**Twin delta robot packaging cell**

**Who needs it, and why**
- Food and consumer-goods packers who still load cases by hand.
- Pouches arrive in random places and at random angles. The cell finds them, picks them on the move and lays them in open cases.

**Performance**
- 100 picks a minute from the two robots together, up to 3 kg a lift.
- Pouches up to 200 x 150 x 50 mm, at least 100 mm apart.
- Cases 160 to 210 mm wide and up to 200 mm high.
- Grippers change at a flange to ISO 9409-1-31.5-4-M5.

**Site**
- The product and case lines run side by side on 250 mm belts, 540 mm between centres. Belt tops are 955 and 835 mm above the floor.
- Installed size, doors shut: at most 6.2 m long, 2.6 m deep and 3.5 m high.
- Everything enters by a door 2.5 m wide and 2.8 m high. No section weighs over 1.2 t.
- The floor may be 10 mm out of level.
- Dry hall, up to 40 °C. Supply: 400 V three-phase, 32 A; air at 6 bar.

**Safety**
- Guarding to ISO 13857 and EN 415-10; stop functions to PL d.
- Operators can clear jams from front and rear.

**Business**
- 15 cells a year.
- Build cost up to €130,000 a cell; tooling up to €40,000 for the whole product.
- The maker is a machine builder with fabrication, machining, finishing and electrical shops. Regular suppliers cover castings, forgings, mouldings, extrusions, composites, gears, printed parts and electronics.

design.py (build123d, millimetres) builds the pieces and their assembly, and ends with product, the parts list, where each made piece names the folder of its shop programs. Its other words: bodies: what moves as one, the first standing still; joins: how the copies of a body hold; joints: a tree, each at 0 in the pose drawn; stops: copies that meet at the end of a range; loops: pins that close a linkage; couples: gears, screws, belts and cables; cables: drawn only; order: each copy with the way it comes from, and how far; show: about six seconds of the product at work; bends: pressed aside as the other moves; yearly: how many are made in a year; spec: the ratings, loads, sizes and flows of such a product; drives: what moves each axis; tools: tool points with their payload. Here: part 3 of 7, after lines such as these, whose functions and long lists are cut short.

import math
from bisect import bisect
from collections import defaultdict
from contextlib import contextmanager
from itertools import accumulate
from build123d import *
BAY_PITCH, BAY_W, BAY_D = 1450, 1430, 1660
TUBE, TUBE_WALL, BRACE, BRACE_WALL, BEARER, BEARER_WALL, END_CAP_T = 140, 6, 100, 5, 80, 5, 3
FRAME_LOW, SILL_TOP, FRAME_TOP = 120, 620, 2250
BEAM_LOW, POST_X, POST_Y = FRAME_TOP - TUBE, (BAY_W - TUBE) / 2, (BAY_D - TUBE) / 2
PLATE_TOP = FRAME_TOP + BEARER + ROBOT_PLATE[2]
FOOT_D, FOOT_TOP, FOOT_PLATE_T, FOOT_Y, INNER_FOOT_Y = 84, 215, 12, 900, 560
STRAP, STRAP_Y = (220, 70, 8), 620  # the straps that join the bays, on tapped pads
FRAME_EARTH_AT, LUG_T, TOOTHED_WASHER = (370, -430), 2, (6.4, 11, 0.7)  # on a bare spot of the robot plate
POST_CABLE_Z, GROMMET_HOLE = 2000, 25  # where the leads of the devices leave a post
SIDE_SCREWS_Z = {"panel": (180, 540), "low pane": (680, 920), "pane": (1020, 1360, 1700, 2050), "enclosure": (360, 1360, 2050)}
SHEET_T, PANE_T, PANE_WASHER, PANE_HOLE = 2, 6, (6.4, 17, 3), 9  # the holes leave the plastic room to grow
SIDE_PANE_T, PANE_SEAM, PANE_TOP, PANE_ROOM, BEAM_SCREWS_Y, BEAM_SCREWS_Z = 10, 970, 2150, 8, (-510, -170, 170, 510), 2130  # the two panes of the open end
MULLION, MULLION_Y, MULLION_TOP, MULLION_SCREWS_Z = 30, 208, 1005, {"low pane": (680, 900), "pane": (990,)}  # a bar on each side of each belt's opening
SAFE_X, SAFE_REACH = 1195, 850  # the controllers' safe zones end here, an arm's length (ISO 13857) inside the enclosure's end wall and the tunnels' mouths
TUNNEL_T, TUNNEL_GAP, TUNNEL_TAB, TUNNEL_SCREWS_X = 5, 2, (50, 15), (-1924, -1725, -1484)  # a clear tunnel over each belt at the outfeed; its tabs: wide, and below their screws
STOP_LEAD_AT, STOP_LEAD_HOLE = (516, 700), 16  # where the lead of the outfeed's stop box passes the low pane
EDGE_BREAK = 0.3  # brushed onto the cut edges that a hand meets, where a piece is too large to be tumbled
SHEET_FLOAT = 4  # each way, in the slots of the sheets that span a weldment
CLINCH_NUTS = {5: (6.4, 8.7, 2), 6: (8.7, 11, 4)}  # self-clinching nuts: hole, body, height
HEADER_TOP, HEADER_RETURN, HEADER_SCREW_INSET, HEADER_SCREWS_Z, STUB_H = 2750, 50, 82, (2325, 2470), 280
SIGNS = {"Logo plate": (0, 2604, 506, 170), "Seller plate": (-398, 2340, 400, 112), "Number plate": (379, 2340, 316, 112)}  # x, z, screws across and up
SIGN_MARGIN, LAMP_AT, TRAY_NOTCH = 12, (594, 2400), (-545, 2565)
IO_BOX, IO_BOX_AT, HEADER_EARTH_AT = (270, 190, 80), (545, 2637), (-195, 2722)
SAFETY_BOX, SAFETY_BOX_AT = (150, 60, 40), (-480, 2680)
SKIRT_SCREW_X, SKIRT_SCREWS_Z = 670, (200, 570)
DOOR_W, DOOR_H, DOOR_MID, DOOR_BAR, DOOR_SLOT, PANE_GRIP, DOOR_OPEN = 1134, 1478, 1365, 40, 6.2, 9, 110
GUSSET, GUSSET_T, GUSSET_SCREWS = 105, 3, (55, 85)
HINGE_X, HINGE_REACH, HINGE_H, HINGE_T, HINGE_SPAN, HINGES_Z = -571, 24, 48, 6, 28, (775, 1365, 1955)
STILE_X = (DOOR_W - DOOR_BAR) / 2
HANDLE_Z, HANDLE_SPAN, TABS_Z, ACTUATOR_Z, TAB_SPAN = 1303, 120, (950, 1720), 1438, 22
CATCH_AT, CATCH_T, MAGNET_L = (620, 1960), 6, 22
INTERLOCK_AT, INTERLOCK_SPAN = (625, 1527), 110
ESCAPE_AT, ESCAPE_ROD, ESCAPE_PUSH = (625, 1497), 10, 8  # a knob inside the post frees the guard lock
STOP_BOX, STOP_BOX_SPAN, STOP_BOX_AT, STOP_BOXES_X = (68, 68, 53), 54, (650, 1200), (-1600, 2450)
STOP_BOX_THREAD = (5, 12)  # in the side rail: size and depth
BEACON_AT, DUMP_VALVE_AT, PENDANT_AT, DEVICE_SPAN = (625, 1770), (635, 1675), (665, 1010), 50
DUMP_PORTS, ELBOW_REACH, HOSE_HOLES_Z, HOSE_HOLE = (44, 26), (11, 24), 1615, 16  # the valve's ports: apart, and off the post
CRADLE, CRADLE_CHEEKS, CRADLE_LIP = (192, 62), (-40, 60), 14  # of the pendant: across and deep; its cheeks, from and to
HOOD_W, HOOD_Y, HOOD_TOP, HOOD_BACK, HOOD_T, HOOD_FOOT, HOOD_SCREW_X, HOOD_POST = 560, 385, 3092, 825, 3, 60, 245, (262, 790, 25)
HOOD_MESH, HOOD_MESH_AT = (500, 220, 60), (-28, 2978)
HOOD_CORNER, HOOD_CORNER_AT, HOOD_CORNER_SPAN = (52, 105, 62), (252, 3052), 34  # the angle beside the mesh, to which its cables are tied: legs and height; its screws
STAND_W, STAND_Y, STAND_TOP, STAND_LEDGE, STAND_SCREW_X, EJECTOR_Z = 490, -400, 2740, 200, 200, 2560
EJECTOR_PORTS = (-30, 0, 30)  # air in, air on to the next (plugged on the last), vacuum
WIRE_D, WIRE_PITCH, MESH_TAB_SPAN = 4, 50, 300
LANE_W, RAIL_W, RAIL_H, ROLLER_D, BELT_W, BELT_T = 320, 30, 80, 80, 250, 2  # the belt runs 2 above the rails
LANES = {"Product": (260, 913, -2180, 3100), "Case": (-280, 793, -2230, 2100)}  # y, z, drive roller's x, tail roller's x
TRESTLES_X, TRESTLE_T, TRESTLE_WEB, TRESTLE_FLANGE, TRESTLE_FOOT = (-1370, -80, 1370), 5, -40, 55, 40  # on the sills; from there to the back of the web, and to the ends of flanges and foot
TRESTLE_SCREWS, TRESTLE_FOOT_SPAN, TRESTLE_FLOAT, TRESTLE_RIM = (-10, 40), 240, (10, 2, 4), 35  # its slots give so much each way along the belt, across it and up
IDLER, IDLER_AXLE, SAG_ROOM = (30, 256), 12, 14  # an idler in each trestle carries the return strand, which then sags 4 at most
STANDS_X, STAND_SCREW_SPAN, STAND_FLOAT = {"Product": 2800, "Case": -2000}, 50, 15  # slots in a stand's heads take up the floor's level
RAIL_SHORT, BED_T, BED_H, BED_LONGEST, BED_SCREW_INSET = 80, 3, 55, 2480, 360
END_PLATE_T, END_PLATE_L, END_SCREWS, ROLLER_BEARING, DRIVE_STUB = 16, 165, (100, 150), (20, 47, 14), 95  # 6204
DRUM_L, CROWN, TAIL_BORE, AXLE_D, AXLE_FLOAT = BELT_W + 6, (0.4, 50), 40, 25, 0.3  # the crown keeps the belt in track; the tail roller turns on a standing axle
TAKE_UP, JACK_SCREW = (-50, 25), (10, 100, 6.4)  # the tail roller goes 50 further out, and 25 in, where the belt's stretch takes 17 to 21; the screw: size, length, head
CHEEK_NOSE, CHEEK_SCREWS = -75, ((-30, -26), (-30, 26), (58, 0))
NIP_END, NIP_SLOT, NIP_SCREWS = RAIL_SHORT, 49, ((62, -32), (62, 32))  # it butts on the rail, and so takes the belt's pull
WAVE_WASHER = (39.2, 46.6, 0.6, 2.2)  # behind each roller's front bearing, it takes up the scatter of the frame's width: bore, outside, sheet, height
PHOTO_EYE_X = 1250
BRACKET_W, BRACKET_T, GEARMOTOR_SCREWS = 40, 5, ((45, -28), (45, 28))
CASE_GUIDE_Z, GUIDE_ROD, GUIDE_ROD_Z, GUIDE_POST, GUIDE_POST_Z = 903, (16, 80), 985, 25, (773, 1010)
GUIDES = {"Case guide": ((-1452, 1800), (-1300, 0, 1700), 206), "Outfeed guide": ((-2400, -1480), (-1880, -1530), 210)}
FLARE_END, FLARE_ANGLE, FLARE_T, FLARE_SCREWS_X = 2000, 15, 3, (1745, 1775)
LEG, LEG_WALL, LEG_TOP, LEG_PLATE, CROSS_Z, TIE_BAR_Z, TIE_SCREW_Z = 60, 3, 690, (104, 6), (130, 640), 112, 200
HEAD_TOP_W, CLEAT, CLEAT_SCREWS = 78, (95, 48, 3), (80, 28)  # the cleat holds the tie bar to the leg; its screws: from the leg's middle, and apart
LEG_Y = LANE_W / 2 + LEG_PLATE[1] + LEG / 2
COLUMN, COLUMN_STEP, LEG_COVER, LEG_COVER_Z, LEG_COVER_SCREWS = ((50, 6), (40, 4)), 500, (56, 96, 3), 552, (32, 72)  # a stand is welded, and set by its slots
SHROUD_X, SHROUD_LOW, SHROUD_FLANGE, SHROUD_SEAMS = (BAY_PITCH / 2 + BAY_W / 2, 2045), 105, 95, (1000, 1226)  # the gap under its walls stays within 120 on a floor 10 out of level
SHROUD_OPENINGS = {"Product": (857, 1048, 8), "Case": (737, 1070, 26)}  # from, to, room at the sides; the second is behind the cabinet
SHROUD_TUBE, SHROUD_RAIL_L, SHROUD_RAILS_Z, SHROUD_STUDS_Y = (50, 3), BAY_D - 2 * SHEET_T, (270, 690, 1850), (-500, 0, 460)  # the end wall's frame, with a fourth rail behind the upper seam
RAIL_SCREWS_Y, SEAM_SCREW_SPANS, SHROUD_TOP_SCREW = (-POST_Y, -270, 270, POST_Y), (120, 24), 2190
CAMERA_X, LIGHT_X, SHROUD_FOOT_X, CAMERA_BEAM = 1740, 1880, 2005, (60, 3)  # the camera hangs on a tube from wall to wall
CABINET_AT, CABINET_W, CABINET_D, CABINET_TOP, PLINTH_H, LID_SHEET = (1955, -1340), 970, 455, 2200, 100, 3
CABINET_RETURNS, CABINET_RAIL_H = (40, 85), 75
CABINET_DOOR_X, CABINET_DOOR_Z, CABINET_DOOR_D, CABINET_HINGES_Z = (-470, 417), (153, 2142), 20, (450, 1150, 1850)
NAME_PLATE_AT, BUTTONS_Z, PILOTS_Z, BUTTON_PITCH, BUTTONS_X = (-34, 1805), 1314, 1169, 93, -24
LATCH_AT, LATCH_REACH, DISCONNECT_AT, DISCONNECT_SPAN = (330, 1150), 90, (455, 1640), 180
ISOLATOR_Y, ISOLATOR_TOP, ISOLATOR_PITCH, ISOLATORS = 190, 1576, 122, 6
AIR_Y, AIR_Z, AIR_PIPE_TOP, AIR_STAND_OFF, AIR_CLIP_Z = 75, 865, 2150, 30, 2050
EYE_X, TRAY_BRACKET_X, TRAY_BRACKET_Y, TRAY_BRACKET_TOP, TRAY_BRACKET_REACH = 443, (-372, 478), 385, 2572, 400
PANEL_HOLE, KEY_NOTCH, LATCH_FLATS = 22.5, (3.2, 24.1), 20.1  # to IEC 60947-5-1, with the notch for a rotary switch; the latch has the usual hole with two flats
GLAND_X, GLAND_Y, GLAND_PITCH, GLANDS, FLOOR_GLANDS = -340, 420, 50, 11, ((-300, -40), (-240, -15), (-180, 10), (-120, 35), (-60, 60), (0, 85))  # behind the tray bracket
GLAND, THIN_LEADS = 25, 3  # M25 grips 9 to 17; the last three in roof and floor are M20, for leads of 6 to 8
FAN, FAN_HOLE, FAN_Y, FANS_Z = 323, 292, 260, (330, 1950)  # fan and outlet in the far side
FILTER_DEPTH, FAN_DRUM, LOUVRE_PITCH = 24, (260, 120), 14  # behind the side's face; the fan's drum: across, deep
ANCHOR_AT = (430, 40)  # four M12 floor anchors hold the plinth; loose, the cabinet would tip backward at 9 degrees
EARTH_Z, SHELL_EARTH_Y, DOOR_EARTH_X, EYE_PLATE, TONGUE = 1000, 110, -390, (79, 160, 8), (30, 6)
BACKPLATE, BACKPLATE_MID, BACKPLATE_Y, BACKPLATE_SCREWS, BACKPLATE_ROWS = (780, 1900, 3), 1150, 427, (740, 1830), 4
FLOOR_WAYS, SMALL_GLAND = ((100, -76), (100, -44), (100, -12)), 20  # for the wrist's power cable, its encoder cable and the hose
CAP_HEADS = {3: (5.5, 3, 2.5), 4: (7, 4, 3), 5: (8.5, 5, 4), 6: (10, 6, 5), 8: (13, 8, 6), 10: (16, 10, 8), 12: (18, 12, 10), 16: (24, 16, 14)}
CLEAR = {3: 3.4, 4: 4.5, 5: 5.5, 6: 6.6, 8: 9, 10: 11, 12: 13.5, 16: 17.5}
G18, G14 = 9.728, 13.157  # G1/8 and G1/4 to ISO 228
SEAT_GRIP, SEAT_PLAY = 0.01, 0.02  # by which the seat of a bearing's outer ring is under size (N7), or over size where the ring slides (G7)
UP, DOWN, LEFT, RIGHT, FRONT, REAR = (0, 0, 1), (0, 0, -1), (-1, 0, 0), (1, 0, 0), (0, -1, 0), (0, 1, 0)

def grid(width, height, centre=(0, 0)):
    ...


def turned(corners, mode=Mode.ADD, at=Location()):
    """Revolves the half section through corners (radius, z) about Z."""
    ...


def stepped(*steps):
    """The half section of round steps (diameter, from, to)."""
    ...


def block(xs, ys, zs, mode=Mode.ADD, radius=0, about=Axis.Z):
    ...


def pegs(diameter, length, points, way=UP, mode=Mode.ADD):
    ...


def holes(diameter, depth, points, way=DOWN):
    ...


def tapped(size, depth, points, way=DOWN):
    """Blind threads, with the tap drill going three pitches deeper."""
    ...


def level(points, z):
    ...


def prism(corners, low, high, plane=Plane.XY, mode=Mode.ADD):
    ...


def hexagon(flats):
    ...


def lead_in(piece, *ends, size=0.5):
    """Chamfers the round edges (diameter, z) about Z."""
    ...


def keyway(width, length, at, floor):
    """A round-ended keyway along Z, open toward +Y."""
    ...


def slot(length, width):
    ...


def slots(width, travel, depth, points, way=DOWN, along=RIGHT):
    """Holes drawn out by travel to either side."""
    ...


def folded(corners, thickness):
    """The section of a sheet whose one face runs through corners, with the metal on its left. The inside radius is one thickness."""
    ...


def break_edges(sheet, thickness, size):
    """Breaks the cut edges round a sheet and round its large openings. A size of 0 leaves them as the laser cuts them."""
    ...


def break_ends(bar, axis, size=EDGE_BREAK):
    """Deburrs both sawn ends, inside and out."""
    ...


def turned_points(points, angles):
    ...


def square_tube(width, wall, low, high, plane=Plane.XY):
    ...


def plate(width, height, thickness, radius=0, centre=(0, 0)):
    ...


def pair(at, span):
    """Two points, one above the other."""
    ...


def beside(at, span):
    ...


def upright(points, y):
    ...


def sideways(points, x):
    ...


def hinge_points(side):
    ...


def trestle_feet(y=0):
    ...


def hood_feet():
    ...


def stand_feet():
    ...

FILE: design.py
def make_earth_lug():
    """A ring at the origin, and a barrel for the wire along X."""
    with BuildPart() as lug:
        prism([(-7, -7, 6), (16, -7), (16, 7), (-7, 7, 6)], 0, LUG_T)
        pegs(8, 14, [(14, 0, 4.1)], RIGHT)
        holes(6.4, LUG_T, [(0, 0, LUG_T)])
    return lug.part


def make_joining_strap():
    with BuildPart() as strap:
        plate(*STRAP, 10)
        holes(CLEAR[12], STRAP[2], level(beside((0, 0), BAY_PITCH - 2 * POST_X), 0), UP)
    return strap.part


# ---- Guards. Upright sheets are drawn with x across, y up, and z toward the outside.
def header_screws(half):
    return [(side * (half - HEADER_SCREW_INSET), z) for side in (-1, 1) for z in HEADER_SCREWS_Z]


def sign_screws(name):
    x, z, across, up = SIGNS[name]
    return grid(across, up, (x, z))

def header_sheet():
    half = BAY_W / 2 + SHEET_T
    prism(folded([(-half, HEADER_RETURN - SHEET_T), (-half, -SHEET_T), (half, -SHEET_T), (half, HEADER_RETURN - SHEET_T)], SHEET_T), FRAME_TOP + 3, HEADER_TOP, Plane((0, 0, 0), x_dir=RIGHT, z_dir=REAR))
    slots(CLEAR[6], SHEET_FLOAT, SHEET_T, level(header_screws(BAY_W / 2), SHEET_T))


def make_front_header(edge_break=EDGE_BREAK):
    with BuildPart() as header:
        header_sheet()
        holes(CLEAR[4], SHEET_T, level([point for name in SIGNS for point in sign_screws(name)], SHEET_T))
        holes(PANEL_HOLE, SHEET_T, level([LAMP_AT], SHEET_T))
        break_edges(header, SHEET_T, edge_break)
    return header.part


def box_screws(size, at):
    """Of a box inside the rear header, as seen from behind."""
    return beside((-at[0], at[1]), size[0] - 40)


def make_rear_header(edge_break=EDGE_BREAK):
    with BuildPart() as header:
        header_sheet()
        holes(CLEAR[6], SHEET_T, level(box_screws(IO_BOX, IO_BOX_AT) + box_screws(SAFETY_BOX, SAFETY_BOX_AT), SHEET_T))
        holes(6, SHEET_T, level([HEADER_EARTH_AT], SHEET_T))
        break_edges(header, SHEET_T, edge_break)
    return header.part


def side_header_sheet():
    half = BAY_D / 2 - HEADER_RETURN + 1
    block((-half, half), (FRAME_TOP + 3, HEADER_TOP), (0, SHEET_T))
    slots(CLEAR[6], SHEET_FLOAT, SHEET_T, level(header_screws(BAY_D / 2), SHEET_T))


def make_left_header(edge_break=EDGE_BREAK):
    with BuildPart() as header:
        side_header_sheet()
        break_edges(header, SHEET_T, edge_break)
    return header.part


def make_right_header(edge_break=EDGE_BREAK):
    with BuildPart() as header:
        side_header_sheet()
        block((-BAY_D, TRAY_NOTCH[0]), (TRAY_NOTCH[1], HEADER_TOP + 50), (0, SHEET_T), Mode.SUBTRACT, 5)
        break_edges(header, SHEET_T, edge_break)
    return header.part


def make_sign(name, edge_break=EDGE_BREAK):
    _, _, across, up = SIGNS[name]
    with BuildPart() as sign:
        plate(across + 2 * SIGN_MARGIN, up + 2 * SIGN_MARGIN, SHEET_T, 6)
        holes(CLEAR[4], SHEET_T, level(grid(across, up), SHEET_T))
        break_edges(sign, SHEET_T, edge_break)
    return sign.part


def skirt_screws():
    return [(side * SKIRT_SCREW_X, z) for side in (-1, 1) for z in SKIRT_SCREWS_Z]


def make_lower_panel(edge_break=EDGE_BREAK):
    half = BAY_W / 2 - TUBE_WALL
    with BuildPart() as panel:
        block((-half, half), (FRAME_LOW + 1, SILL_TOP), (0, SHEET_T), radius=2)
        slots(CLEAR[6], SHEET_FLOAT, SHEET_T, level(skirt_screws(), SHEET_T))
        break_edges(panel, SHEET_T, edge_break)
    return panel.part


def side_screws(what):
    return [(side * POST_Y, z) for side in (-1, 1) for z in SIDE_SCREWS_Z[what]]


def tie_screw():
    return LEG_Y - LANES["Case"][0], TIE_SCREW_Z


def make_side_panel(edge_break=EDGE_BREAK):
    half = BAY_D / 2 - 2 * TUBE_WALL
    with BuildPart() as panel:
        block((-half, half), (FRAME_LOW + 1, SILL_TOP), (0, SHEET_T), radius=2)
        slots(CLEAR[6], SHEET_FLOAT, SHEET_T, level([*side_screws("panel"), tie_screw()], SHEET_T))
        break_edges(panel, SHEET_T, edge_break)
    return panel.part


def lane_openings(sense, thickness, most_room=LANE_W):
    for lane, (low, high, room) in SHROUD_OPENINGS.items():
        y, half = sense * LANES[lane][0], LANE_W / 2 + min(room, most_room)
        block((y - half, y + half), (low, high), (0, thickness), Mode.SUBTRACT, 10)


def mullion_stations():
    """Across the open end, as seen from outside."""
    return [side * MULLION_Y - y for y, *_ in LANES.values() for side in (-1, 1)]


def pane_screws(what):
    on_beam = [(y, BEAM_SCREWS_Z) for y in BEAM_SCREWS_Y if what == "pane"]
    return side_screws(what) + on_beam + [(y, z) for y in mullion_stations() for z in MULLION_SCREWS_Z[what]]


def side_pane(low, high, screws):
    half, (lead_y, lead_z) = POST_Y + 30, STOP_LEAD_AT
    with BuildPart() as pane:
        block((-half, half), (low, high), (0, SIDE_PANE_T))
        lane_openings(-1, SIDE_PANE_T, PANE_ROOM)
        holes(PANE_HOLE, SIDE_PANE_T, level(pane_screws(screws), SIDE_PANE_T))
        if low < lead_z:
            holes(STOP_LEAD_HOLE, SIDE_PANE_T, [(-lead_y, lead_z, SIDE_PANE_T)])
    return pane.part


def make_side_pane():
    return side_pane(PANE_SEAM, PANE_TOP, "pane")


def make_low_side_pane():
    return side_pane(SILL_TOP + 3, PANE_SEAM - 3, "low pane")


def make_tunnel(lane):
    """It stands on tabs against both rails of a conveyor, whose middle is at y = z = 0, and reaches from the pane to its mouth."""
    z, (tab, low), half = LANES[lane][1], TUNNEL_TAB, LANE_W / 2 + TUNNEL_T
    mouth, root, top = -SAFE_X - SAFE_REACH, -SHROUD_X[0] - SIDE_PANE_T - TUNNEL_GAP, SHROUD_OPENINGS[lane][1] - z + TUNNEL_T
    edges = [mouth, *(x + side * tab / 2 for x in TUNNEL_SCREWS_X for side in (-1, 1)), root]
    with BuildPart() as tunnel:
        prism(folded([(half, -low), (half, top), (-half, top), (-half, -low)], TUNNEL_T), mouth, root, Plane.YZ)
        for between_tabs in zip(edges[::2], edges[1::2]):
            block(between_tabs, (-half, half), (-low, RAIL_H / 2 + TUNNEL_GAP), Mode.SUBTRACT)
        for x in GUIDES["Outfeed guide"][1] if lane == "Case" else ():
            way = GUIDE_POST / 2 + TUNNEL_GAP
            block((x - way, x + way), (-half, half), (-low, GUIDE_POST_Z[1] - z + 5), Mode.SUBTRACT, 5, Axis.Y)
        holes(PANE_HOLE, 2 * half, [(x, -half, 0) for x in TUNNEL_SCREWS_X], REAR)
    return tunnel.part


def door_bar(length, points):
    """Slotted profile along Y, with M5 threads in its core under the front slot."""
    half, lip = DOOR_BAR / 2, DOOR_SLOT / 2
    side = [(half - 1.5, -half), (half, 1.5 - half), (half, -lip), (half - 4, -lip), (half - 4, -9), (half - 6.5, -9), (8, -4), (8, 4), (half - 6.5, 9), (half - 4, 9), (half - 4, lip), (half, lip)]
    with BuildPart() as bar:
        prism(turned_points(side, (0, 90, 180, 270)), -length / 2, length / 2, Plane.XZ)
        holes(5, 16, [(0, y, 8) for y in points])
    return bar.part


def gusset_stations(length):
    return [side * (length / 2 - inset) for side in (-1, 1) for inset in GUSSET_SCREWS]


def latch_points():
    return pair((STILE_X, HANDLE_Z), HANDLE_SPAN) + [point for z in (*TABS_Z, CATCH_AT[1], ACTUATOR_Z) for point in pair((STILE_X, z), TAB_SPAN)]


def make_hinge_stile():
    return door_bar(DOOR_H, gusset_stations(DOOR_H) + [z - DOOR_MID for _, z in hinge_points(1)])


def make_latch_stile():
    return door_bar(DOOR_H, gusset_stations(DOOR_H) + [z - DOOR_MID for _, z in latch_points()])


def make_door_rail():
    return door_bar(DOOR_W - 2 * DOOR_BAR, gusset_stations(DOOR_W))


def make_door_pane():
    with BuildPart() as pane:
        plate(DOOR_W - 2 * (DOOR_BAR - PANE_GRIP), DOOR_H - 2 * (DOOR_BAR - PANE_GRIP), PANE_T)
    return pane.part


def gusset_points():
    return [point for inset in GUSSET_SCREWS for point in ((inset, DOOR_BAR / 2), (DOOR_BAR / 2, inset))]


def make_gusset():
    with BuildPart() as gusset:
        prism([(2, 2, 3), (GUSSET, 2, 3), (GUSSET, DOOR_BAR - 2), (DOOR_BAR - 2, GUSSET), (2, GUSSET, 3)], 0, GUSSET_T)
        holes(CLEAR[5], GUSSET_T, level(gusset_points(), GUSSET_T))
    return gusset.part


def make_hinge_leaf(side):
    """The leaf on the post (-1) has the pin and the outer knuckles, that on the door (1) the middle one."""
    third = HINGE_H / 6
    with BuildPart() as leaf:
        block(sorted((side * (HINGE_T + 0.5), side * (HINGE_REACH + 10))), (-HINGE_H / 2, HINGE_H / 2), (0, HINGE_T))
        for low, high in [(0.1 - third, third - 0.1)] if side > 0 else [(-HINGE_H / 2, -third), (third, HINGE_H / 2)]:
            pegs(2 * HINGE_T, high - low, [(0, low, HINGE_T + 0.5)], REAR)
            block(sorted((0, side * (HINGE_T + 1))), (low, high), (1, HINGE_T))
        if side < 0:  # the lug that stops the door's stile
            lug = [(x, z + HINGE_T + 0.5) for x, z in turned_points([(9, -HINGE_T - 0.5), (18, -HINGE_T - 0.5)], [DOOR_OPEN])]
            prism([*lug, (-20, HINGE_T), (-20, 0), (-HINGE_T - 0.5, 0), (-HINGE_T - 0.5, HINGE_T)], -HINGE_H / 2 - 8, -HINGE_H / 2 - 0.5, Plane.XZ)
            block((-18, -HINGE_T - 0.5), (0, HINGE_H / 2 + 1), (0, HINGE_T))
        pegs(5.1 if side > 0 else 5, HINGE_H, [(0, -HINGE_H / 2, HINGE_T + 0.5)], REAR, Mode.SUBTRACT if side > 0 else Mode.ADD)
        holes(CLEAR[5], HINGE_T, level(pair((side * HINGE_REACH, 0), HINGE_SPAN), HINGE_T))
    return leaf.part


def make_door_handle():
    end, grip = HANDLE_SPAN / 2 + 9, HANDLE_SPAN / 2 - 9
    with BuildPart() as handle:
        prism([(-end, 0), (-grip, 0), (-grip, 28, 8), (grip, 28, 8), (grip, 0), (end, 0), (end, 42, 16), (-end, 42, 16)], -10, 10, Plane.YZ)
        holes(CLEAR[5], 6, level(pair((0, 0), HANDLE_SPAN), 6))
        holes(10.5, 40, level(pair((0, 0), HANDLE_SPAN), 6), UP)
    return handle.part


def make_door_tab():
    with BuildPart() as tab:
        plate(70, 40, GUSSET_T, 4, (20, 0))
        holes(CLEAR[5], GUSSET_T, level(pair((0, 0), TAB_SPAN), GUSSET_T))
    return tab.part


def make_catch_tab():
    reach = CATCH_AT[0] - STILE_X
    with BuildPart() as tab:
        plate(reach + 30, 40, CATCH_T, 4, (reach / 2, 0))
        holes(CLEAR[5], CATCH_T, level(pair((0, 0), TAB_SPAN), CATCH_T))
        holes(12, CATCH_T, [(reach, 0, CATCH_T)])
    return tab.part


def make_catch_magnet():
    with BuildPart() as magnet:
        turned(stepped((12, 0, MAGNET_L)))
        prism(hexagon(5), MAGNET_L - 4, MAGNET_L, mode=Mode.SUBTRACT)
    return magnet.part


def make_interlock_actuator():
    with BuildPart() as actuator:
        plate(112, 36, GUSSET_T, 4, (42, 0))
        block((58, 98), (-10, 16), (GUSSET_T, 30), radius=3)
        holes(14, 16, [(INTERLOCK_AT[0] - STILE_X, 16, 17)], FRONT)  # for the lock's bolt, or for a padlock while someone is inside
        holes(CLEAR[5], GUSSET_T, level(pair((0, 0), TAB_SPAN), GUSSET_T))
    return actuator.part


def device(width, height, depth, points, size=5, radius=4):
    """The case of a bought device, with sunk holes for the screws that hold its 6 mm back."""
    plate(width, height, depth, radius)
    holes(CLEAR[size], 6, level(points, 6))
    holes(CAP_HEADS[size][0] + 3, depth, level(points, 6), UP)


def make_interlock():
    with BuildPart() as switch:
        device(45, 140, 35, pair((0, 0), INTERLOCK_SPAN))
        holes(8, 12, [(0, ESCAPE_AT[1] - INTERLOCK_AT[1], 0)], UP)
    return switch.part


def make_escape_release():
    """It is screwed into the guard lock's back, through the post."""
    knob = -TUBE - ESCAPE_PUSH
    with BuildPart() as release:
        turned([(0, 10), (4, 10), (4, 0), (ESCAPE_ROD / 2, 0), (ESCAPE_ROD / 2, knob), (20, knob), (20, knob - 16, 6), (0, knob - 16)])
    return release.part


def make_stop_box():
    with BuildPart() as box:
        device(*STOP_BOX, pair((0, 0), STOP_BOX_SPAN))
    return box.part


def make_stop_mushroom():
    with BuildPart() as button:
        turned([(0, 0), (11, 0), (11, 14), (20, 14), (20, 32, 7), (0, 32)], at=Pos(0, 0, STOP_BOX[2]))
    return button.part


def make_beacon_base():
    with BuildPart() as base:
        device(24, 80, 8, pair((0, 0), DEVICE_SPAN))
        block((-9, 9), (-9, 9), (8, 52))
        turned([(0, -9), (9, -9), (9, 40), (31, 55), (31, 77), (0, 77)], at=Pos(0, 0, 44) * Rot(-90, 0, 0))
        holes(CAP_HEADS[5][0] + 3, 80, level(pair((0, 0), DEVICE_SPAN)[1:], 6), UP)
    return base.part


def make_beacon_lens():
    with BuildPart() as lens:
        turned([(0, 77), (31, 77), (31, 125, 7), (0, 125)], at=Pos(0, 0, 44) * Rot(-90, 0, 0))
    return lens.part


def make_dump_valve():
    span, height = DUMP_PORTS
    with BuildPart() as valve:
        device(36, 76, 40, pair((0, 0), DEVICE_SPAN))
        pegs(22, span, [(-span / 2, 0, height)], RIGHT)
        pegs(26, 16, [(0, 0, 40)])
        for side in (-1, 1):
            holes(G14, 10, [(side * span / 2, 0, height)], (-side, 0, 0))
    return valve.part


def make_pendant_holder():
    """The pendant stands on its shelf, between two cheeks whose lips reach round its front."""
    shift, half, depth = BAY_PITCH / 2 - PENDANT_AT[0], CRADLE[0] / 2, CRADLE[1]
    cheeks = [(shift + x, z) for x, z in ((CRADLE_LIP - half, depth), (-half, depth), (-half, 0), (half, 0), (half, depth), (half - CRADLE_LIP, depth))]
    with BuildPart() as holder:
        prism(folded([(-140, depth), (-175, depth), (-175, 0), (100, 0)], SHEET_T), shift - 75, shift + 75, Plane.YZ)
        prism(folded(cheeks, SHEET_T), -CRADLE_CHEEKS[1], -CRADLE_CHEEKS[0], Plane.XZ)
        holes(CLEAR[5], SHEET_T, level(pair((0, 0), DEVICE_SPAN), 0), UP)
    return holder.part


def make_pendant_case():
    with BuildPart() as case:
        prism([(-80, -169, 14), (80, -169, 14), (92, 0), (92, 165, 30), (-92, 165, 30), (-92, 0)], 0, 53)
    return case.part


def make_pendant_face():
    with BuildPart() as face:
        block((-68, 68), (-5, 118), (53, 55), radius=4)  # screen
        block((-56, 56), (-134, -4), (53, 55), radius=4)
        for row in range(5):
            block((-48, 48), (-126 + 23 * row, -110 + 23 * row), (55, 57))  # rows of keys
    return face.part


def make_pendant_stop():
    with BuildPart() as button:
        turned([(0, 0), (10, 0), (10, 8), (17, 8), (17, 20, 5), (0, 20)])
    return button.part


def make_wall_box(size):
    with BuildPart() as box:
        plate(*size, 8)
        holes(6, 12, level(box_screws(size, (0, 0)), 0), UP)
        holes(14, 10, level(grid(size[0] - 30, size[1] - 24), size[2]))  # wells of the lid's screws
    return box.part


def make_panel_device(head, height, body=40):
    """A button, lamp or switch for a 22.5 hole."""
    with BuildPart() as fitting:
        turned([(0, -body), (11, -body), (11, 0), (14.5, 0), (14.5, 5), (min(head / 2, 11), 5), (min(head / 2, 11), height / 2), (head / 2 + 0.5, height / 2), (head / 2 + 0.5, height, height / 5), (0, height)])
    return fitting.part


def switch_lug():
    """It lies in the hole's notch, and takes the torque of a rotary switch."""
    block((0.1 - KEY_NOTCH[0] / 2, KEY_NOTCH[0] / 2 - 0.1), (10, KEY_NOTCH[1] - PANEL_HOLE / 2 - 0.2), (0.2 - SHEET_T, 0))


def switch_notches(wall, points):
    """In a sheet whose outer face is at z = 0 of wall."""
    add([wall * Pos(x - KEY_NOTCH[0] / 2, y, -SHEET_T) * Solid.make_box(KEY_NOTCH[0], KEY_NOTCH[1] - PANEL_HOLE / 2, SHEET_T) for x, y in points], mode=Mode.SUBTRACT)


def make_mode_switch():
    with BuildPart() as switch:
        turned([(0, -40), (11, -40), (11, 0), (14.5, 0), (14.5, 5), (13, 20, 2), (0, 20)])
        switch_lug()
        block((-1, 1), (-5, 5), (12, 20), Mode.SUBTRACT)  # for the key
    return switch.part


def make_panel_nut():
    with BuildPart() as nut:
        prism(hexagon(27), 0, 6)
        holes(22, 6, [(0, 0, 6)])
    return nut.part


# ---- Roof
def make_hood(edge_break=EDGE_BREAK):
    with BuildPart() as hood:
        prism(folded([(HOOD_BACK, HOOD_TOP), (HOOD_Y, HOOD_TOP), (HOOD_Y, PLATE_TOP), (HOOD_Y + HOOD_FOOT, PLATE_TOP)], HOOD_T), -HOOD_W / 2, HOOD_W / 2, Plane.YZ)
        holes(CLEAR[8], HOOD_T, level(hood_feet(), PLATE_TOP), UP)
        holes(CLEAR[8], HOOD_T, level([HOOD_POST[:2]], HOOD_TOP))
        holes(CLEAR[6], HOOD_T, upright(beside(HOOD_MESH_AT, MESH_TAB_SPAN) + pair(HOOD_CORNER_AT, HOOD_CORNER_SPAN), HOOD_Y), REAR)
        break_edges(hood, HOOD_T, edge_break)
    return hood.part


def make_hood_corner():
    (across, back, height), z = HOOD_CORNER, HOOD_CORNER_AT[1]
    edge = HOOD_W / 2 + HOOD_T
    with BuildPart() as angle:
        prism(folded([(edge, HOOD_Y + back), (edge, HOOD_Y), (edge - across, HOOD_Y)], HOOD_T), z - height / 2, z + height / 2)
        holes(CLEAR[6], HOOD_T, upright(pair(HOOD_CORNER_AT, HOOD_CORNER_SPAN), HOOD_Y), FRONT)
        extrude([Plane.YZ.offset(edge) * Pos(*point) * slot(60, 9) for point in pair((HOOD_Y + 60, z), HOOD_CORNER_SPAN)], HOOD_T, dir=RIGHT, mode=Mode.SUBTRACT)
    return angle.part


def make_hood_post():
    height = HOOD_TOP - HOOD_T - FRAME_TOP
    with BuildPart() as bar:
        plate(HOOD_POST[2], HOOD_POST[2], height)
        tapped(8, 20, [(0, 0, height)])
        tapped(6, 18, [(0, 0, 0)], UP)
    return bar.part


def make_wire_tray(length, width, height):
    """Wire mesh cable tray along X, open toward +Z, with two fixing strips."""
    half, radius = width / 2 - WIRE_D / 2, WIRE_D / 2
    count, rows = int(length // WIRE_PITCH), max(round(width / WIRE_PITCH), 2)
    with BuildPart() as tray:
        with BuildLine(Plane.YZ, mode=Mode.PRIVATE) as bow:
            FilletPolyline((-half, height), (-half, radius), (half, radius), (half, height), radius=10)
        rib = Solid.sweep(Face(Wire.make_circle(radius, Plane((0, -half, height)))), bow.wire())
        add([Pos((k / count - 0.5) * (length - 3 * WIRE_D), 0, 0) * rib for k in range(count + 1)])
        runs = [((k / rows - 0.5) * (width - 30), 3 * radius - 1) for k in range(rows + 1)] + [(side * (half - WIRE_D + 1), z) for side in (-1, 1) for z in (height / 2, height - 4)]
        pegs(WIRE_D, length, sideways(runs, -length / 2), RIGHT)
        for x, _ in beside((0, 0), MESH_TAB_SPAN):
            block((x - 32, x + 32), (-12, 12), (0, 3))
            block((x - 10, x + 10), (-12, 12), (3, 8), Mode.SUBTRACT)
        holes(CLEAR[6], 3, level(beside((0, 0), MESH_TAB_SPAN), 3))
    return tray.part


def make_valve_stand(edge_break=EDGE_BREAK):
    with BuildPart() as stand:
        prism(folded([(STAND_Y + STAND_LEDGE, STAND_TOP), (STAND_Y, STAND_TOP), (STAND_Y, PLATE_TOP + HOOD_T), (STAND_Y - HOOD_FOOT, PLATE_TOP + HOOD_T)], HOOD_T), -STAND_W / 2, STAND_W / 2, Plane.YZ)
        holes(CLEAR[8], HOOD_T, level(stand_feet(), PLATE_TOP), UP)
        holes(CLEAR[5], HOOD_T, upright(beside((0, EJECTOR_Z), 120), STAND_Y), REAR)
        break_edges(stand, HOOD_T, edge_break)
    return stand.part


def make_vacuum_ejector():
    with BuildPart() as ejector:
        device(170, 90, 40, beside((0, 0), 120))
        pegs(32, 70, [(85, 0, 20)], RIGHT)  # silencer
        pegs(14, 18, [(x, -45, 20) for x in EJECTOR_PORTS], FRONT)
    return ejector.part


# ---- Conveyors. X runs along the belt from its drive roller.
def lane_length(lane):
    return LANES[lane][3] - LANES[lane][2]


def bed_length(lane):
    return min(lane_length(lane) / 2 - RAIL_SHORT - 2, BED_LONGEST)


def bed_middles(lane):
    return [lane_length(lane) / 2 + side * (bed_length(lane) / 2 + 1) for side in (-1, 1)]


def bed_screws(lane):
    return [middle + side * (bed_length(lane) / 2 - BED_SCREW_INSET) for middle in bed_middles(lane) for side in (-1, 1)]


def rail_profile(low, high):
    """Side rail along X, with two slots in its outer face at +Z."""
    half = RAIL_H / 2
    slots = [(y + dy, RAIL_W - depth) for y in (23, -23) for dy, depth in ((4, 0), (4, 4), (8, 4), (8, 9), (-8, 9), (-8, 4), (-4, 4), (-4, 0))]
    prism([(-half, 0), (half, 0), (half, RAIL_W), *slots, (-half, RAIL_W)], low, high, Plane.YZ)
    for side in (-1, 1):
        block((low, high), sorted((side * 12, side * (half - 4))), (4, RAIL_W - 13), Mode.SUBTRACT, 2, Axis.X)


def stop_box_screws():
    return [(*point, RAIL_W) for x in STOP_BOXES_X for point in beside((x - LANES["Product"][2], 0), STOP_BOX_SPAN)]


def make_side_rail(lane):
    length, start = lane_length(lane), LANES[lane][2]
    carried = [*(x + dx for x in TRESTLES_X for dx in TRESTLE_SCREWS), *(x for x, _ in beside((STANDS_X[lane], 0), STAND_SCREW_SPAN)), *(guide_posts() if lane == "Case" else ())]
    with BuildPart() as rail:
        rail_profile(RAIL_SHORT, length - RAIL_SHORT)
        holes(CLEAR[6], RAIL_W, [(x, 0, RAIL_W) for x in bed_screws(lane)])
        holes(8, RAIL_W, [(x, 0, RAIL_W) for x in [*END_SCREWS, *(length - x for x in END_SCREWS), *(x - start for x in carried)]])
        tapped(6, 14, [(x - start, 0, RAIL_W) for x in TUNNEL_SCREWS_X])
        if lane == "Product":
            tapped(*STOP_BOX_THREAD, stop_box_screws())
    return rail.part


def guide_posts():
    return [x for _, posts, _ in GUIDES.values() for x in posts]


def make_case_guide(name, edge_break=EDGE_BREAK):
    ends, posts, _ = GUIDES[name]
    with BuildPart() as guide:
        rail_profile(*ends)
        break_ends(guide, Axis.X, edge_break)
        holes(8, RAIL_W, [(x, 0, RAIL_W) for x in (*posts, PHOTO_EYE_X, *FLARE_SCREWS_X) if ends[0] < x < ends[1]])
    return guide.part


def make_guide_flare():
    """It folds round the guide's end, and leads in a case that comes up to 50 aside."""
    nose, proud = GUIDES["Case guide"][0][1] + FLARE_T, -2
    mouth = proud + (FLARE_END - nose) * math.tan(math.radians(FLARE_ANGLE))
    with BuildPart() as flare:
        prism(folded([(FLARE_SCREWS_X[0] - 15, RAIL_W), (nose, RAIL_W), (nose, proud), (FLARE_END, mouth)], FLARE_T), -RAIL_H / 2, RAIL_H / 2, Plane.XZ)
        holes(CLEAR[8], FLARE_T, [(x, 0, RAIL_W) for x in FLARE_SCREWS_X], UP)
    return flare.part


def make_guide_post():
    """Its back lies at z = 0, with y up. A screw from above clamps the guide's rod."""
    low, high = GUIDE_POST_Z
    with BuildPart() as bar:
        block((-GUIDE_POST / 2, GUIDE_POST / 2), (low, high), (0, GUIDE_POST))
        holes(CLEAR[8], GUIDE_POST, [(0, LANES["Case"][1], 0)], UP)
        holes(GUIDE_ROD[0], GUIDE_POST, [(0, GUIDE_ROD_Z, 0)], UP)
        holes(8, high - GUIDE_ROD_Z, [(0, high, GUIDE_POST / 2)], FRONT)
    return bar.part


def make_guide_rod():
    diameter, length = GUIDE_ROD
    with BuildPart() as rod:
        turned(stepped((diameter - 0.1, 0, length)))
        lead_in(rod, (diameter - 0.1, length), size=1)
        tapped(8, 14, [(0, 0, 0)], UP)
    return rod.part


def make_photo_eye():
    """It hangs on a guide, and looks under it at the cases."""
    with BuildPart() as sensor:
        block((-12, 12), (-12, 62), (0, BRACKET_T), radius=3)
        block((-6, 6), (42, 62), (0, 32))
        holes(CLEAR[8], BRACKET_T, [(0, 0, 0)], UP)
    return sensor.part


def make_guide_plate():
    span = GUIDE_ROD_Z - CASE_GUIDE_Z
    with BuildPart() as link:
        plate(BRACKET_W, span + 50, BRACKET_T, 5, (0, span / 2))
        holes(CLEAR[8], BRACKET_T, [(0, y, 0) for y in (0, span)], UP)
    return link.part


def make_belt_bed(lane):
    half, top, length = LANE_W / 2 - RAIL_W, ROLLER_D / 2 - 0.1, bed_length(lane)
    with BuildPart() as bed:
        prism(folded([(half, top - BED_H), (half, top), (-half, top), (-half, top - BED_H)], BED_T), -length / 2, length / 2, Plane.YZ)
        holes(CLEAR[6], 2 * half, upright(beside((0, 0), length - 2 * BED_SCREW_INSET), -half), REAR)
    return bed.part


def make_belt(lane):
    length = lane_length(lane)
    with BuildPart() as belt:
        with BuildSketch(Plane.XZ), Locations((length / 2, 0)):
            SlotCenterToCenter(length, ROLLER_D + 2 * BELT_T)
            SlotCenterToCenter(length, ROLLER_D, mode=Mode.SUBTRACT)
        extrude(amount=BELT_W / 2, both=True)
    return belt.part


def make_end_plate():
    _, ring, width = ROLLER_BEARING
    half, seat = RAIL_H / 2, ring + SEAT_PLAY  # the outer rings bear a standing load, and slide
    with BuildPart() as end:
        prism([(-half, -half, half - 2), (END_PLATE_L, -half), (END_PLATE_L, half), (-half, half, half - 2)], 0, END_PLATE_T)
        turned(stepped((seat, 0, width), (WAVE_WASHER[0] + 0.8, width, END_PLATE_T)), Mode.SUBTRACT)
        holes(CLEAR[8], END_PLATE_T, [(x, 0, 0) for x in END_SCREWS], UP)
        holes(6, END_PLATE_T, level(GEARMOTOR_SCREWS, 0), UP)
        holes(CLEAR[5], END_PLATE_T, level(NIP_SCREWS, 0), UP)
        lead_in(end, (seat, 0))
    return end.part


def make_nip_cover():
    """It carries the rail on round the roller's shaft, and so fills the room beside the belt's nip."""
    half, way = RAIL_H / 2, NIP_SLOT / 2
    with BuildPart() as cover:
        prism([(-half, -half, half - 2), (NIP_END, -half), (NIP_END, -way), (-way, -way, way - 1), (-way, way, way - 1), (NIP_END, way), (NIP_END, half), (-half, half, half - 2)], 0, RAIL_W)
        tapped(5, 12, level(NIP_SCREWS, RAIL_W))
    return cover.part


def crowned_drum():
    half, (drop, taper) = DRUM_L / 2, CROWN
    turned([(0, -half), (ROLLER_D / 2 - drop, -half), (ROLLER_D / 2, taper - half), (ROLLER_D / 2, half - taper), (ROLLER_D / 2 - drop, half), (0, half)])


def make_drive_roller():
    bore, _, width = ROLLER_BEARING
    seat, front, rim = LANE_W / 2, WAVE_WASHER[3] - LANE_W / 2, ROLLER_D - 2 * CROWN[0]
    with BuildPart() as shaft:
        turned(stepped((bore + 0.01, front - width, front), (bore + 6, front, seat), (bore + 0.01, seat, seat + width), (bore - 2, seat + width, seat + DRIVE_STUB)))
        crowned_drum()
        lead_in(shaft, (bore + 0.01, front - width), (bore + 0.01, seat + width), (rim, -DRUM_L / 2), (rim, DRUM_L / 2), (bore - 2, seat + DRIVE_STUB))
        keyway(6, 32, seat + DRIVE_STUB - 35, bore / 2 - 4.5)
    return shaft.part


def make_tail_roller():
    half, seat, shoulder = DRUM_L / 2, ROLLER_BEARING[1] - 2 * SEAT_GRIP, DRUM_L / 2 - ROLLER_BEARING[2]  # P7, as the outer rings turn under the load
    with BuildPart() as drum:
        crowned_drum()
        turned(stepped((seat, -half, -shoulder), (TAIL_BORE, -shoulder, shoulder), (seat, shoulder, half)), Mode.SUBTRACT)
        lead_in(drum, *((diameter, z) for diameter in (seat, ROLLER_D - 2 * CROWN[0]) for z in (-half, half)))
    return drum.part


def make_tail_axle():
    """A jack screw runs through a thread across each end."""
    end, half, shoulder = ROLLER_BEARING[0] - SEAT_PLAY, LANE_W / 2 - 0.5, DRUM_L / 2 - ROLLER_BEARING[2]
    with BuildPart() as axle:
        turned(stepped((end, -half, -shoulder), (AXLE_D, -shoulder, shoulder - AXLE_FLOAT), (end, shoulder - AXLE_FLOAT, half)))
        lead_in(axle, (end, -half), (end, half))
        holes(JACK_SCREW[0], AXLE_D, [(-AXLE_D / 2, 0, side * (LANE_W - RAIL_W) / 2) for side in (-1, 1)], RIGHT)
    return axle.part


def cheek_outline(end):
    return [(CHEEK_NOSE, -RAIL_H / 2, 20), (end, -RAIL_H / 2), (end, RAIL_H / 2), (CHEEK_NOSE, RAIL_H / 2, 20)]


def take_up_slot():
    width = ROLLER_BEARING[0] + 0.2
    return Pos(sum(TAKE_UP) / 2, 0, RAIL_W) * slot(TAKE_UP[1] - TAKE_UP[0] + width, width)


def make_take_up_cheek():
    """It butts on the rail's end and guides the tail axle. The jack screw's head bears on its nose, outside all guards."""
    with BuildPart() as cheek:
        prism(cheek_outline(RAIL_SHORT), 0, RAIL_W)
        extrude(take_up_slot(), -RAIL_W, mode=Mode.SUBTRACT)
        holes(CLEAR[JACK_SCREW[0]], TAKE_UP[0] - CHEEK_NOSE, [(CHEEK_NOSE, 0, RAIL_W / 2)], RIGHT)
        tapped(8, 17, level(CHEEK_SCREWS, RAIL_W))
    return cheek.part


def cheek_plate_screws():
    return [*CHEEK_SCREWS, *((x, 0) for x in END_SCREWS)]


def make_cheek_plate():
    """It joins the cheek to the rail, and covers the slot."""
    with BuildPart() as cover:
        prism(cheek_outline(END_PLATE_L), 0, BRACKET_T)
        holes(CLEAR[8], BRACKET_T, level(cheek_plate_screws(), 0), UP)
    return cover.part


def make_idler_axle():
    with BuildPart() as axle:
        turned(stepped((IDLER_AXLE, -LANE_W / 2, -100), (IDLER_AXLE + 4, -100, 100), (IDLER_AXLE, 100, LANE_W / 2)))
        for side in (-1, 1):
            holes(6, 15, [(0, 0, side * LANE_W / 2)], (0, 0, -side))
    return axle.part

def make_idler_shell():
    diameter, length = IDLER
    with BuildPart() as shell:  # with its bearings
        turned(stepped((diameter, -length / 2, length / 2)))
        turned(stepped((IDLER_AXLE + 0.1, -length / 2, -100.05), (IDLER_AXLE + 4.1, -100.05, 100.05), (IDLER_AXLE + 0.1, 100.05, length / 2)), Mode.SUBTRACT)
    return shell.part


def make_gearmotor_case():
    with BuildPart() as case:
        block((-44, 56), (-44, 44), (0, 6), radius=8)
        block((-44, 36), (-44, 62), (6, 80), radius=12)
        turned([(0, 36), (30, 36), (30, 58), (52, 62), (52, 245, 14), (0, 245)], at=Pos(0, 38, 62) * Rot(0, 90, 0))
        block((120, 190), (8, 68), (108, 138), radius=5)  # terminal box
        holes(30.1, 80, [(0, 0, 80)])
        holes(CLEAR[6], 6, level(GEARMOTOR_SCREWS, 6))
        holes(12, 140, level(GEARMOTOR_SCREWS, 6), UP)
        holes(36.1, 20.2, [(0, 0, 29.9)], UP)
    return case.part


def make_gearmotor_hub():
    with BuildPart() as hub:
        turned(stepped((30, 0, 30), (36, 30, 50), (30, 50, 80)))
        holes(ROLLER_BEARING[0] - 2, 80, [(0, 0, 80)])
        block((-3, 3), (0, ROLLER_BEARING[0] / 2 + 1.8), (0, 80), Mode.SUBTRACT)
    return hub.part


IDLER_AT = (TRESTLE_SCREWS[1], -ROLLER_D / 2 - BELT_T - IDLER[0] / 2)  # from the trestle's station on the rails' middle


def make_trestle(lane):
    """Its web stands across the belt, with a flange on each rail and a foot on the sill."""
    height, half, (along, across, up) = LANES[lane][1] - SILL_TOP, LANE_W / 2 + TRESTLE_T, TRESTLE_FLOAT
    relief, web_top, top = 3 * TRESTLE_T, height - ROLLER_D / 2 - BELT_T - SAG_ROOM, height + 25
    flat, back = half - relief, (TRESTLE_WEB, TRESTLE_WEB + relief)
    with BuildPart() as trestle:
        prism(folded([(TRESTLE_FLANGE, half), (TRESTLE_WEB, half), (TRESTLE_WEB, -half), (TRESTLE_FLANGE, -half)], TRESTLE_T), relief, top)
        prism(folded([(TRESTLE_WEB, relief), (TRESTLE_WEB, 0), (TRESTLE_FOOT, 0)], TRESTLE_T), -flat, flat, Plane.XZ)
        block(back, (-half, half), (web_top, top), Mode.SUBTRACT)
        block(back, (TRESTLE_RIM - flat, flat - TRESTLE_RIM), (TRESTLE_RIM, web_top - TRESTLE_RIM), Mode.SUBTRACT, 15, Axis.X)
        slots(8 + 2 * across, along - across, TRESTLE_T, level(trestle_feet(), TRESTLE_T))
        slots(CLEAR[8], up, 2 * half, [(x, -half, height) for x in TRESTLE_SCREWS], REAR, UP)
        holes(CLEAR[6], 2 * half, [(IDLER_AT[0], -half, height + IDLER_AT[1])], REAR)
    return trestle.part


def make_stand_leg():
    with BuildPart() as leg:
        square_tube(LEG, LEG_WALL, LEG_PLATE[1], LEG_TOP)
        break_ends(leg, Axis.Z)
        holes(5, LEG_WALL, upright(grid(*LEG_COVER_SCREWS, (0, LEG_COVER_Z)), -LEG / 2), REAR)
    return leg.part


def make_leg_cover():
    with BuildPart() as cover:
        plate(*LEG_COVER, 5)
        holes(CLEAR[5], LEG_COVER[2], level(grid(*LEG_COVER_SCREWS), 0), UP)
    return cover.part


def make_stand_column(stage):
    heights = (CROSS_Z[0] + LEG / 2, COLUMN_STEP, CROSS_Z[1] - LEG / 2)
    with BuildPart() as column:
        square_tube(*COLUMN[stage], *heights[stage:stage + 2])
    return column.part


def make_stand_rung():
    with BuildPart() as rung:
        square_tube(LEG, LEG_WALL, LEG / 2 - LEG_Y, LEG_Y - LEG / 2, Plane.XZ)
        break_ends(rung, Axis.Y)
    return rung.part


def make_stand_foot():
    with BuildPart() as foot:
        plate(170, 80, LEG_PLATE[1], 8)
        holes(CLEAR[12], LEG_PLATE[1], level(beside((0, 0), 130), 0), UP)  # floor anchors
    return foot.part


def make_stand_head(lane):
    (width, thickness), z = LEG_PLATE, LANES[lane][1]
    low, high = CROSS_Z[1] + LEG / 2, z + STAND_FLOAT + 12
    with BuildPart() as head:
        prism([(-width / 2, low, 4), (width / 2, low, 4), (HEAD_TOP_W / 2, high, 4), (-HEAD_TOP_W / 2, high, 4)], 0, thickness)
        slots(CLEAR[8], STAND_FLOAT, thickness, level(beside((0, z), STAND_SCREW_SPAN), thickness), along=REAR)
    return head.part


TIE_BAR_L = -SHROUD_X[0] - SHEET_T - LEG_PLATE[1] - STANDS_X["Case"] - LEG / 2


def cleat_screws():
    return pair((CLEAT_SCREWS[0], 0), CLEAT_SCREWS[1])


def make_tie_bar():
    with BuildPart() as bar:
        square_tube(LEG, LEG_WALL, LEG / 2, LEG / 2 + TIE_BAR_L, Plane.YZ)
        holes(5, LEG_WALL, upright(cleat_screws(), -LEG / 2), REAR)
    return bar.part


def make_tie_bar_cleat():
    with BuildPart() as cleat:
        plate(*CLEAT, 5, (CLEAT[0] / 2, 0))
        holes(CLEAR[5], CLEAT[2], level(cleat_screws(), 0), UP)
    return cleat.part


def make_tie_bar_end():
    with BuildPart() as end:
        block((-38, 38), (TIE_BAR_Z - 38, TIE_SCREW_Z + STAND_FLOAT + 12), (0, LEG_PLATE[1]), radius=5)
        slots(CLEAR[8], STAND_FLOAT, LEG_PLATE[1], [(0, TIE_SCREW_Z, LEG_PLATE[1])], along=REAR)
    return end.part


# ---- Camera enclosure
SHROUD_LEVELS = list(zip((SHROUD_LOW, *SHROUD_SEAMS), (*SHROUD_SEAMS, FRAME_TOP + SHEET_T)))


def flange_screws(side):
    return pair((side * POST_Y, SHROUD_SEAMS[0]), SEAM_SCREW_SPANS[0]) + [(side * POST_Y, SHROUD_TOP_SCREW)]


def rail_screws(z, seam=False):
    return [point for y in RAIL_SCREWS_Y for point in (pair((y, z), SEAM_SCREW_SPANS[1]) if seam else [(y, z)])]


def stud_screws(y):
    return pair((y, SHROUD_SEAMS[0]), SEAM_SCREW_SPANS[0])


def shroud_screws(low, high):
    """Of the end wall's panel between two heights."""
    rows = [*map(flange_screws, (-1, 1)), *map(rail_screws, SHROUD_RAILS_Z), rail_screws(SHROUD_SEAMS[1], True), *map(stud_screws, SHROUD_STUDS_Y)]
    return [(y, z) for row in rows for y, z in row if low < z < high]


def make_clinch_nut(size):
    hole, body, height = CLINCH_NUTS[size]
    with BuildPart() as nut:
        turned(stepped((hole, -0.9, 0), (body, 0, height)))
        holes(size, height + 0.9, [(0, 0, height)])
    return nut.part


def make_shroud_wall(side, edge_break=EDGE_BREAK):
    (near, far), edge = SHROUD_X, BAY_D / 2
    corners = [(near, side * (edge - SHROUD_FLANGE)), (near, side * edge), (far, side * edge), (far, side * (edge - SHROUD_FLANGE))]
    with BuildPart() as wall:
        prism(folded(corners[::-side], SHEET_T), SHROUD_LOW, FRAME_TOP)
        slots(CLEAR[6], SHEET_FLOAT, SHEET_T, [(near, side * POST_Y, z) for z in SIDE_SCREWS_Z["enclosure"]], RIGHT, REAR)
        holes(CLINCH_NUTS[5][0], SHEET_T, sideways(flange_screws(side), far), LEFT)
        for z in (*SHROUD_RAILS_Z, SHROUD_SEAMS[1]):  # the rails butt on the wall, flush with the flange, which is notched for them to half a thickness past its bend
            block((far - 2.5 * SHEET_T, far), (-edge, edge), (z - SHROUD_TUBE[0] / 2, z + SHROUD_TUBE[0] / 2 + 1), Mode.SUBTRACT)
        break_edges(wall, SHEET_T, edge_break)
    return wall.part


def make_shroud_rail(seam):
    width, wall = SHROUD_TUBE
    with BuildPart() as rail:
        square_tube(width, wall, -SHROUD_RAIL_L / 2, SHROUD_RAIL_L / 2, Plane.XZ)
        holes(5, wall, sideways(rail_screws(0, seam), width / 2), LEFT)
    return rail.part


def make_shroud_stud():
    """It stands beside the belts' openings, between the rails under and over them."""
    width, wall = SHROUD_TUBE
    with BuildPart() as stud:
        square_tube(width, wall, SHROUD_RAILS_Z[1] + width / 2, SHROUD_SEAMS[1] - width / 2)
        holes(5, wall, sideways(stud_screws(0), width / 2), LEFT)
    return stud.part


def make_shroud_panel(row, edge_break=EDGE_BREAK):
    low, high = SHROUD_LEVELS[row]
    with BuildPart() as panel:
        block((4 - BAY_D / 2, BAY_D / 2 - 4), (low + 1.5, high - 1.5), (0, SHEET_T))
        lane_openings(1, SHEET_T)
        slots(CLEAR[5], SHEET_FLOAT, SHEET_T, level(shroud_screws(low, high), SHEET_T))
        break_edges(panel, SHEET_T, edge_break)
    return panel.part


def camera_screws():
    return pair((CAMERA_X, LANES["Product"][0]), 40)


def light_screws():
    return pair((LIGHT_X, LANES["Product"][0]), 260)


def make_camera_beam():
    width, wall = CAMERA_BEAM
    with BuildPart() as beam:
        square_tube(width, wall, SHEET_T - BAY_D / 2, BAY_D / 2 - SHEET_T, Plane.XZ)
        holes(CLEAR[5], width, [(0, y, width / 2) for _, y in camera_screws()])
    return beam.part


def make_shroud_roof(edge_break=EDGE_BREAK):
    with BuildPart() as roof:
        block((SHROUD_X[0], SHROUD_X[1]), (-BAY_D / 2, BAY_D / 2), (0, SHEET_T), radius=2 * SHEET_T)
        holes(CLEAR[5], SHEET_T, level(camera_screws() + light_screws(), SHEET_T))
        holes(GROMMET_HOLE, SHEET_T, [(CAMERA_X + 70, LANES["Product"][0], SHEET_T)])
        break_edges(roof, SHEET_T, edge_break)
    return roof.part


def make_shroud_foot():
    with BuildPart() as outrigger:
        block((-45, SHROUD_X[1] - SHROUD_FOOT_X), (-30, FOOT_Y - BAY_D / 2 + SHROUD_FLANGE), (0, 6), radius=4)
        holes(CLEAR[16], 6, [(0, 0, 0)], UP)
    return outrigger.part


def make_camera():
    with BuildPart() as camera:
        block((-30, 30), (-35, 35), (-80, 0), radius=5)
        pegs(38, 50, [(0, 0, -80)], DOWN)
        holes(5, 10, level(pair((0, 0), 40), 0))
    return camera.part


def make_light_bar():
    with BuildPart() as light:
        block((-25, 25), (-160, 160), (-35, 0), radius=5)
        holes(5, 10, level(pair((0, 0), 260), 0))
    return light.part


# ---- Control cabinet
def isolator_points():
    return [(ISOLATOR_Y, ISOLATOR_TOP - k * ISOLATOR_PITCH) for k in range(ISOLATORS)]


def air_screws():
    """Two for the service unit, and one for the pipe's clip."""
    return pair((AIR_Y + 70, AIR_Z - 30), DEVICE_SPAN) + [(AIR_Y + 28, AIR_CLIP_Z)]


def corner_hinge_screws():
    return [point for z in CABINET_HINGES_Z for point in pair((28, z - 25), 26)]


def backplate_screws():
    across, up = BACKPLATE_SCREWS
    return [point for row in range(BACKPLATE_ROWS) for point in beside((0, BACKPLATE_MID + up * (row / (BACKPLATE_ROWS - 1) - 0.5)), across)]


def make_cabinet_shell():
    half = CABINET_W / 2
    with BuildPart() as shell:
        prism(folded([(half - CABINET_RETURNS[1], 0), (half, 0), (half, CABINET_D), (-half, CABINET_D), (-half, 0), (CABINET_RETURNS[0] - half, 0)], SHEET_T), PLINTH_H + LID_SHEET, CABINET_TOP - LID_SHEET)
        holes(PANEL_HOLE, SHEET_T, sideways(isolator_points(), half), LEFT)
        switch_notches(Location(Plane.YZ.offset(half)), isolator_points())
        holes(CLINCH_NUTS[5][0], SHEET_T, sideways(air_screws(), half), LEFT)
        holes(CLINCH_NUTS[5][0], SHEET_T, sideways(corner_hinge_screws(), -half), RIGHT)
        holes(CLEAR[8], SHEET_T, upright(backplate_screws(), CABINET_D), FRONT)
        holes(CLEAR[5], SHEET_T, upright(pair(DISCONNECT_AT, DISCONNECT_SPAN), 0), REAR)
        holes(16, SHEET_T, upright([DISCONNECT_AT], 0), REAR)  # for its cable to the breaker
        holes(6, SHEET_T, [(-half, SHELL_EARTH_Y, EARTH_Z)], RIGHT)
        for z in FANS_Z:
            block((-half, SHEET_T - half), (FAN_Y - FAN_HOLE / 2, FAN_Y + FAN_HOLE / 2), (z - FAN_HOLE / 2, z + FAN_HOLE / 2), Mode.SUBTRACT, 2, Axis.X)
    return shell.part


def make_filter_fan(depth):
    """Grille and filter, with the fan's drum behind them in the deep one; two pairs of barbs snap behind the sheet."""
    side = FAN_HOLE / 2 - 0.2
    with BuildPart() as unit:
        plate(FAN, FAN, 6, 5)
        block((-side, side), (-side, side), (-FILTER_DEPTH, 0), radius=3)
        for x in (-FAN_HOLE / 3, FAN_HOLE / 3):
            prism([(-side - 0.9, -SHEET_T), (side + 0.9, -SHEET_T), (side, -SHEET_T - 5), (-side, -SHEET_T - 5)], x - 6, x + 6, Plane.YZ)
        with GridLocations(0, LOUVRE_PITCH, 1, FAN_HOLE // LOUVRE_PITCH):
            Box(FAN_HOLE - 14, 8, 2 * FILTER_DEPTH + 12, mode=Mode.SUBTRACT)
        if depth > FILTER_DEPTH:
            pegs(FAN_DRUM[0], depth - FILTER_DEPTH, [(0, 0, -depth)])
            holes(FAN_DRUM[0] - 8, depth - FILTER_DEPTH, [(0, 0, -depth)], UP)
    return unit.part


def make_eye_plate():
    """It leads the pull of a lifting eye into the cabinet's side."""
    width, length, thickness = EYE_PLATE
    wall = CABINET_W / 2 - SHEET_T - EYE_X
    with BuildPart() as doubler:
        plate(width, length, thickness, 3, (wall - width / 2, 0))
        holes(CLEAR[16], thickness, [(0, 0, 0)], UP)
    return doubler.part


def tray_bracket_feet():
    return [point for span in (240, 720) for point in beside((sum(TRAY_BRACKET_X) / 2, TRAY_BRACKET_Y - HOOD_FOOT / 2), span)]


def cabinet_glands():
    return [(GLAND_X + k * GLAND_PITCH, GLAND_Y) for k in range(GLANDS)]


def floor_glands():
    return [(x, CABINET_D / 2 + y) for x, y in FLOOR_GLANDS]


def gland_holes(points):
    holes(GLAND + 0.2, LID_SHEET, level(points[:-THIN_LEADS], 0), UP)
    holes(SMALL_GLAND + 0.2, LID_SHEET, level(points[-THIN_LEADS:], 0), UP)


def make_cabinet_floor(edge_break=EDGE_BREAK):
    with BuildPart() as floor:
        plate(CABINET_W, CABINET_D, LID_SHEET, 2 * SHEET_T, (0, CABINET_D / 2))
        gland_holes(floor_glands())
        break_edges(floor, LID_SHEET, edge_break)
    return floor.part


def make_cabinet_roof(edge_break=EDGE_BREAK):
    with BuildPart() as roof:
        plate(CABINET_W, CABINET_D, LID_SHEET, 2 * SHEET_T, (0, CABINET_D / 2))
        holes(CLEAR[16], LID_SHEET, level(beside((0, CABINET_D / 2), 2 * EYE_X), 0), UP)
        holes(CLEAR[6], LID_SHEET, level(tray_bracket_feet(), 0), UP)
        gland_holes(cabinet_glands())
        break_edges(roof, LID_SHEET, edge_break)
    return roof.part


def make_cabinet_rail():
    """It lies flush with the shell's front, so that the door's seal bears all round."""
    with BuildPart() as rail:
        block((CABINET_RETURNS[0] - CABINET_W / 2, CABINET_W / 2 - CABINET_RETURNS[1]), (0, CABINET_RAIL_H), (-SHEET_T, 0))
    return rail.part


def make_plinth(edge_break=EDGE_BREAK):
    with BuildPart() as channel:
        prism(folded([(70, PLINTH_H), (0, PLINTH_H), (0, 0), (70, 0)], LID_SHEET), -CABINET_W / 2, CABINET_W / 2, Plane.YZ)
        holes(CLEAR[12], LID_SHEET, level(beside((0, ANCHOR_AT[1]), 2 * ANCHOR_AT[0]), 0), UP)
        break_edges(channel, LID_SHEET, edge_break)
    return channel.part


def button_points():
    return [(BUTTONS_X + k * BUTTON_PITCH, BUTTONS_Z) for k in (-1, 0, 1)]
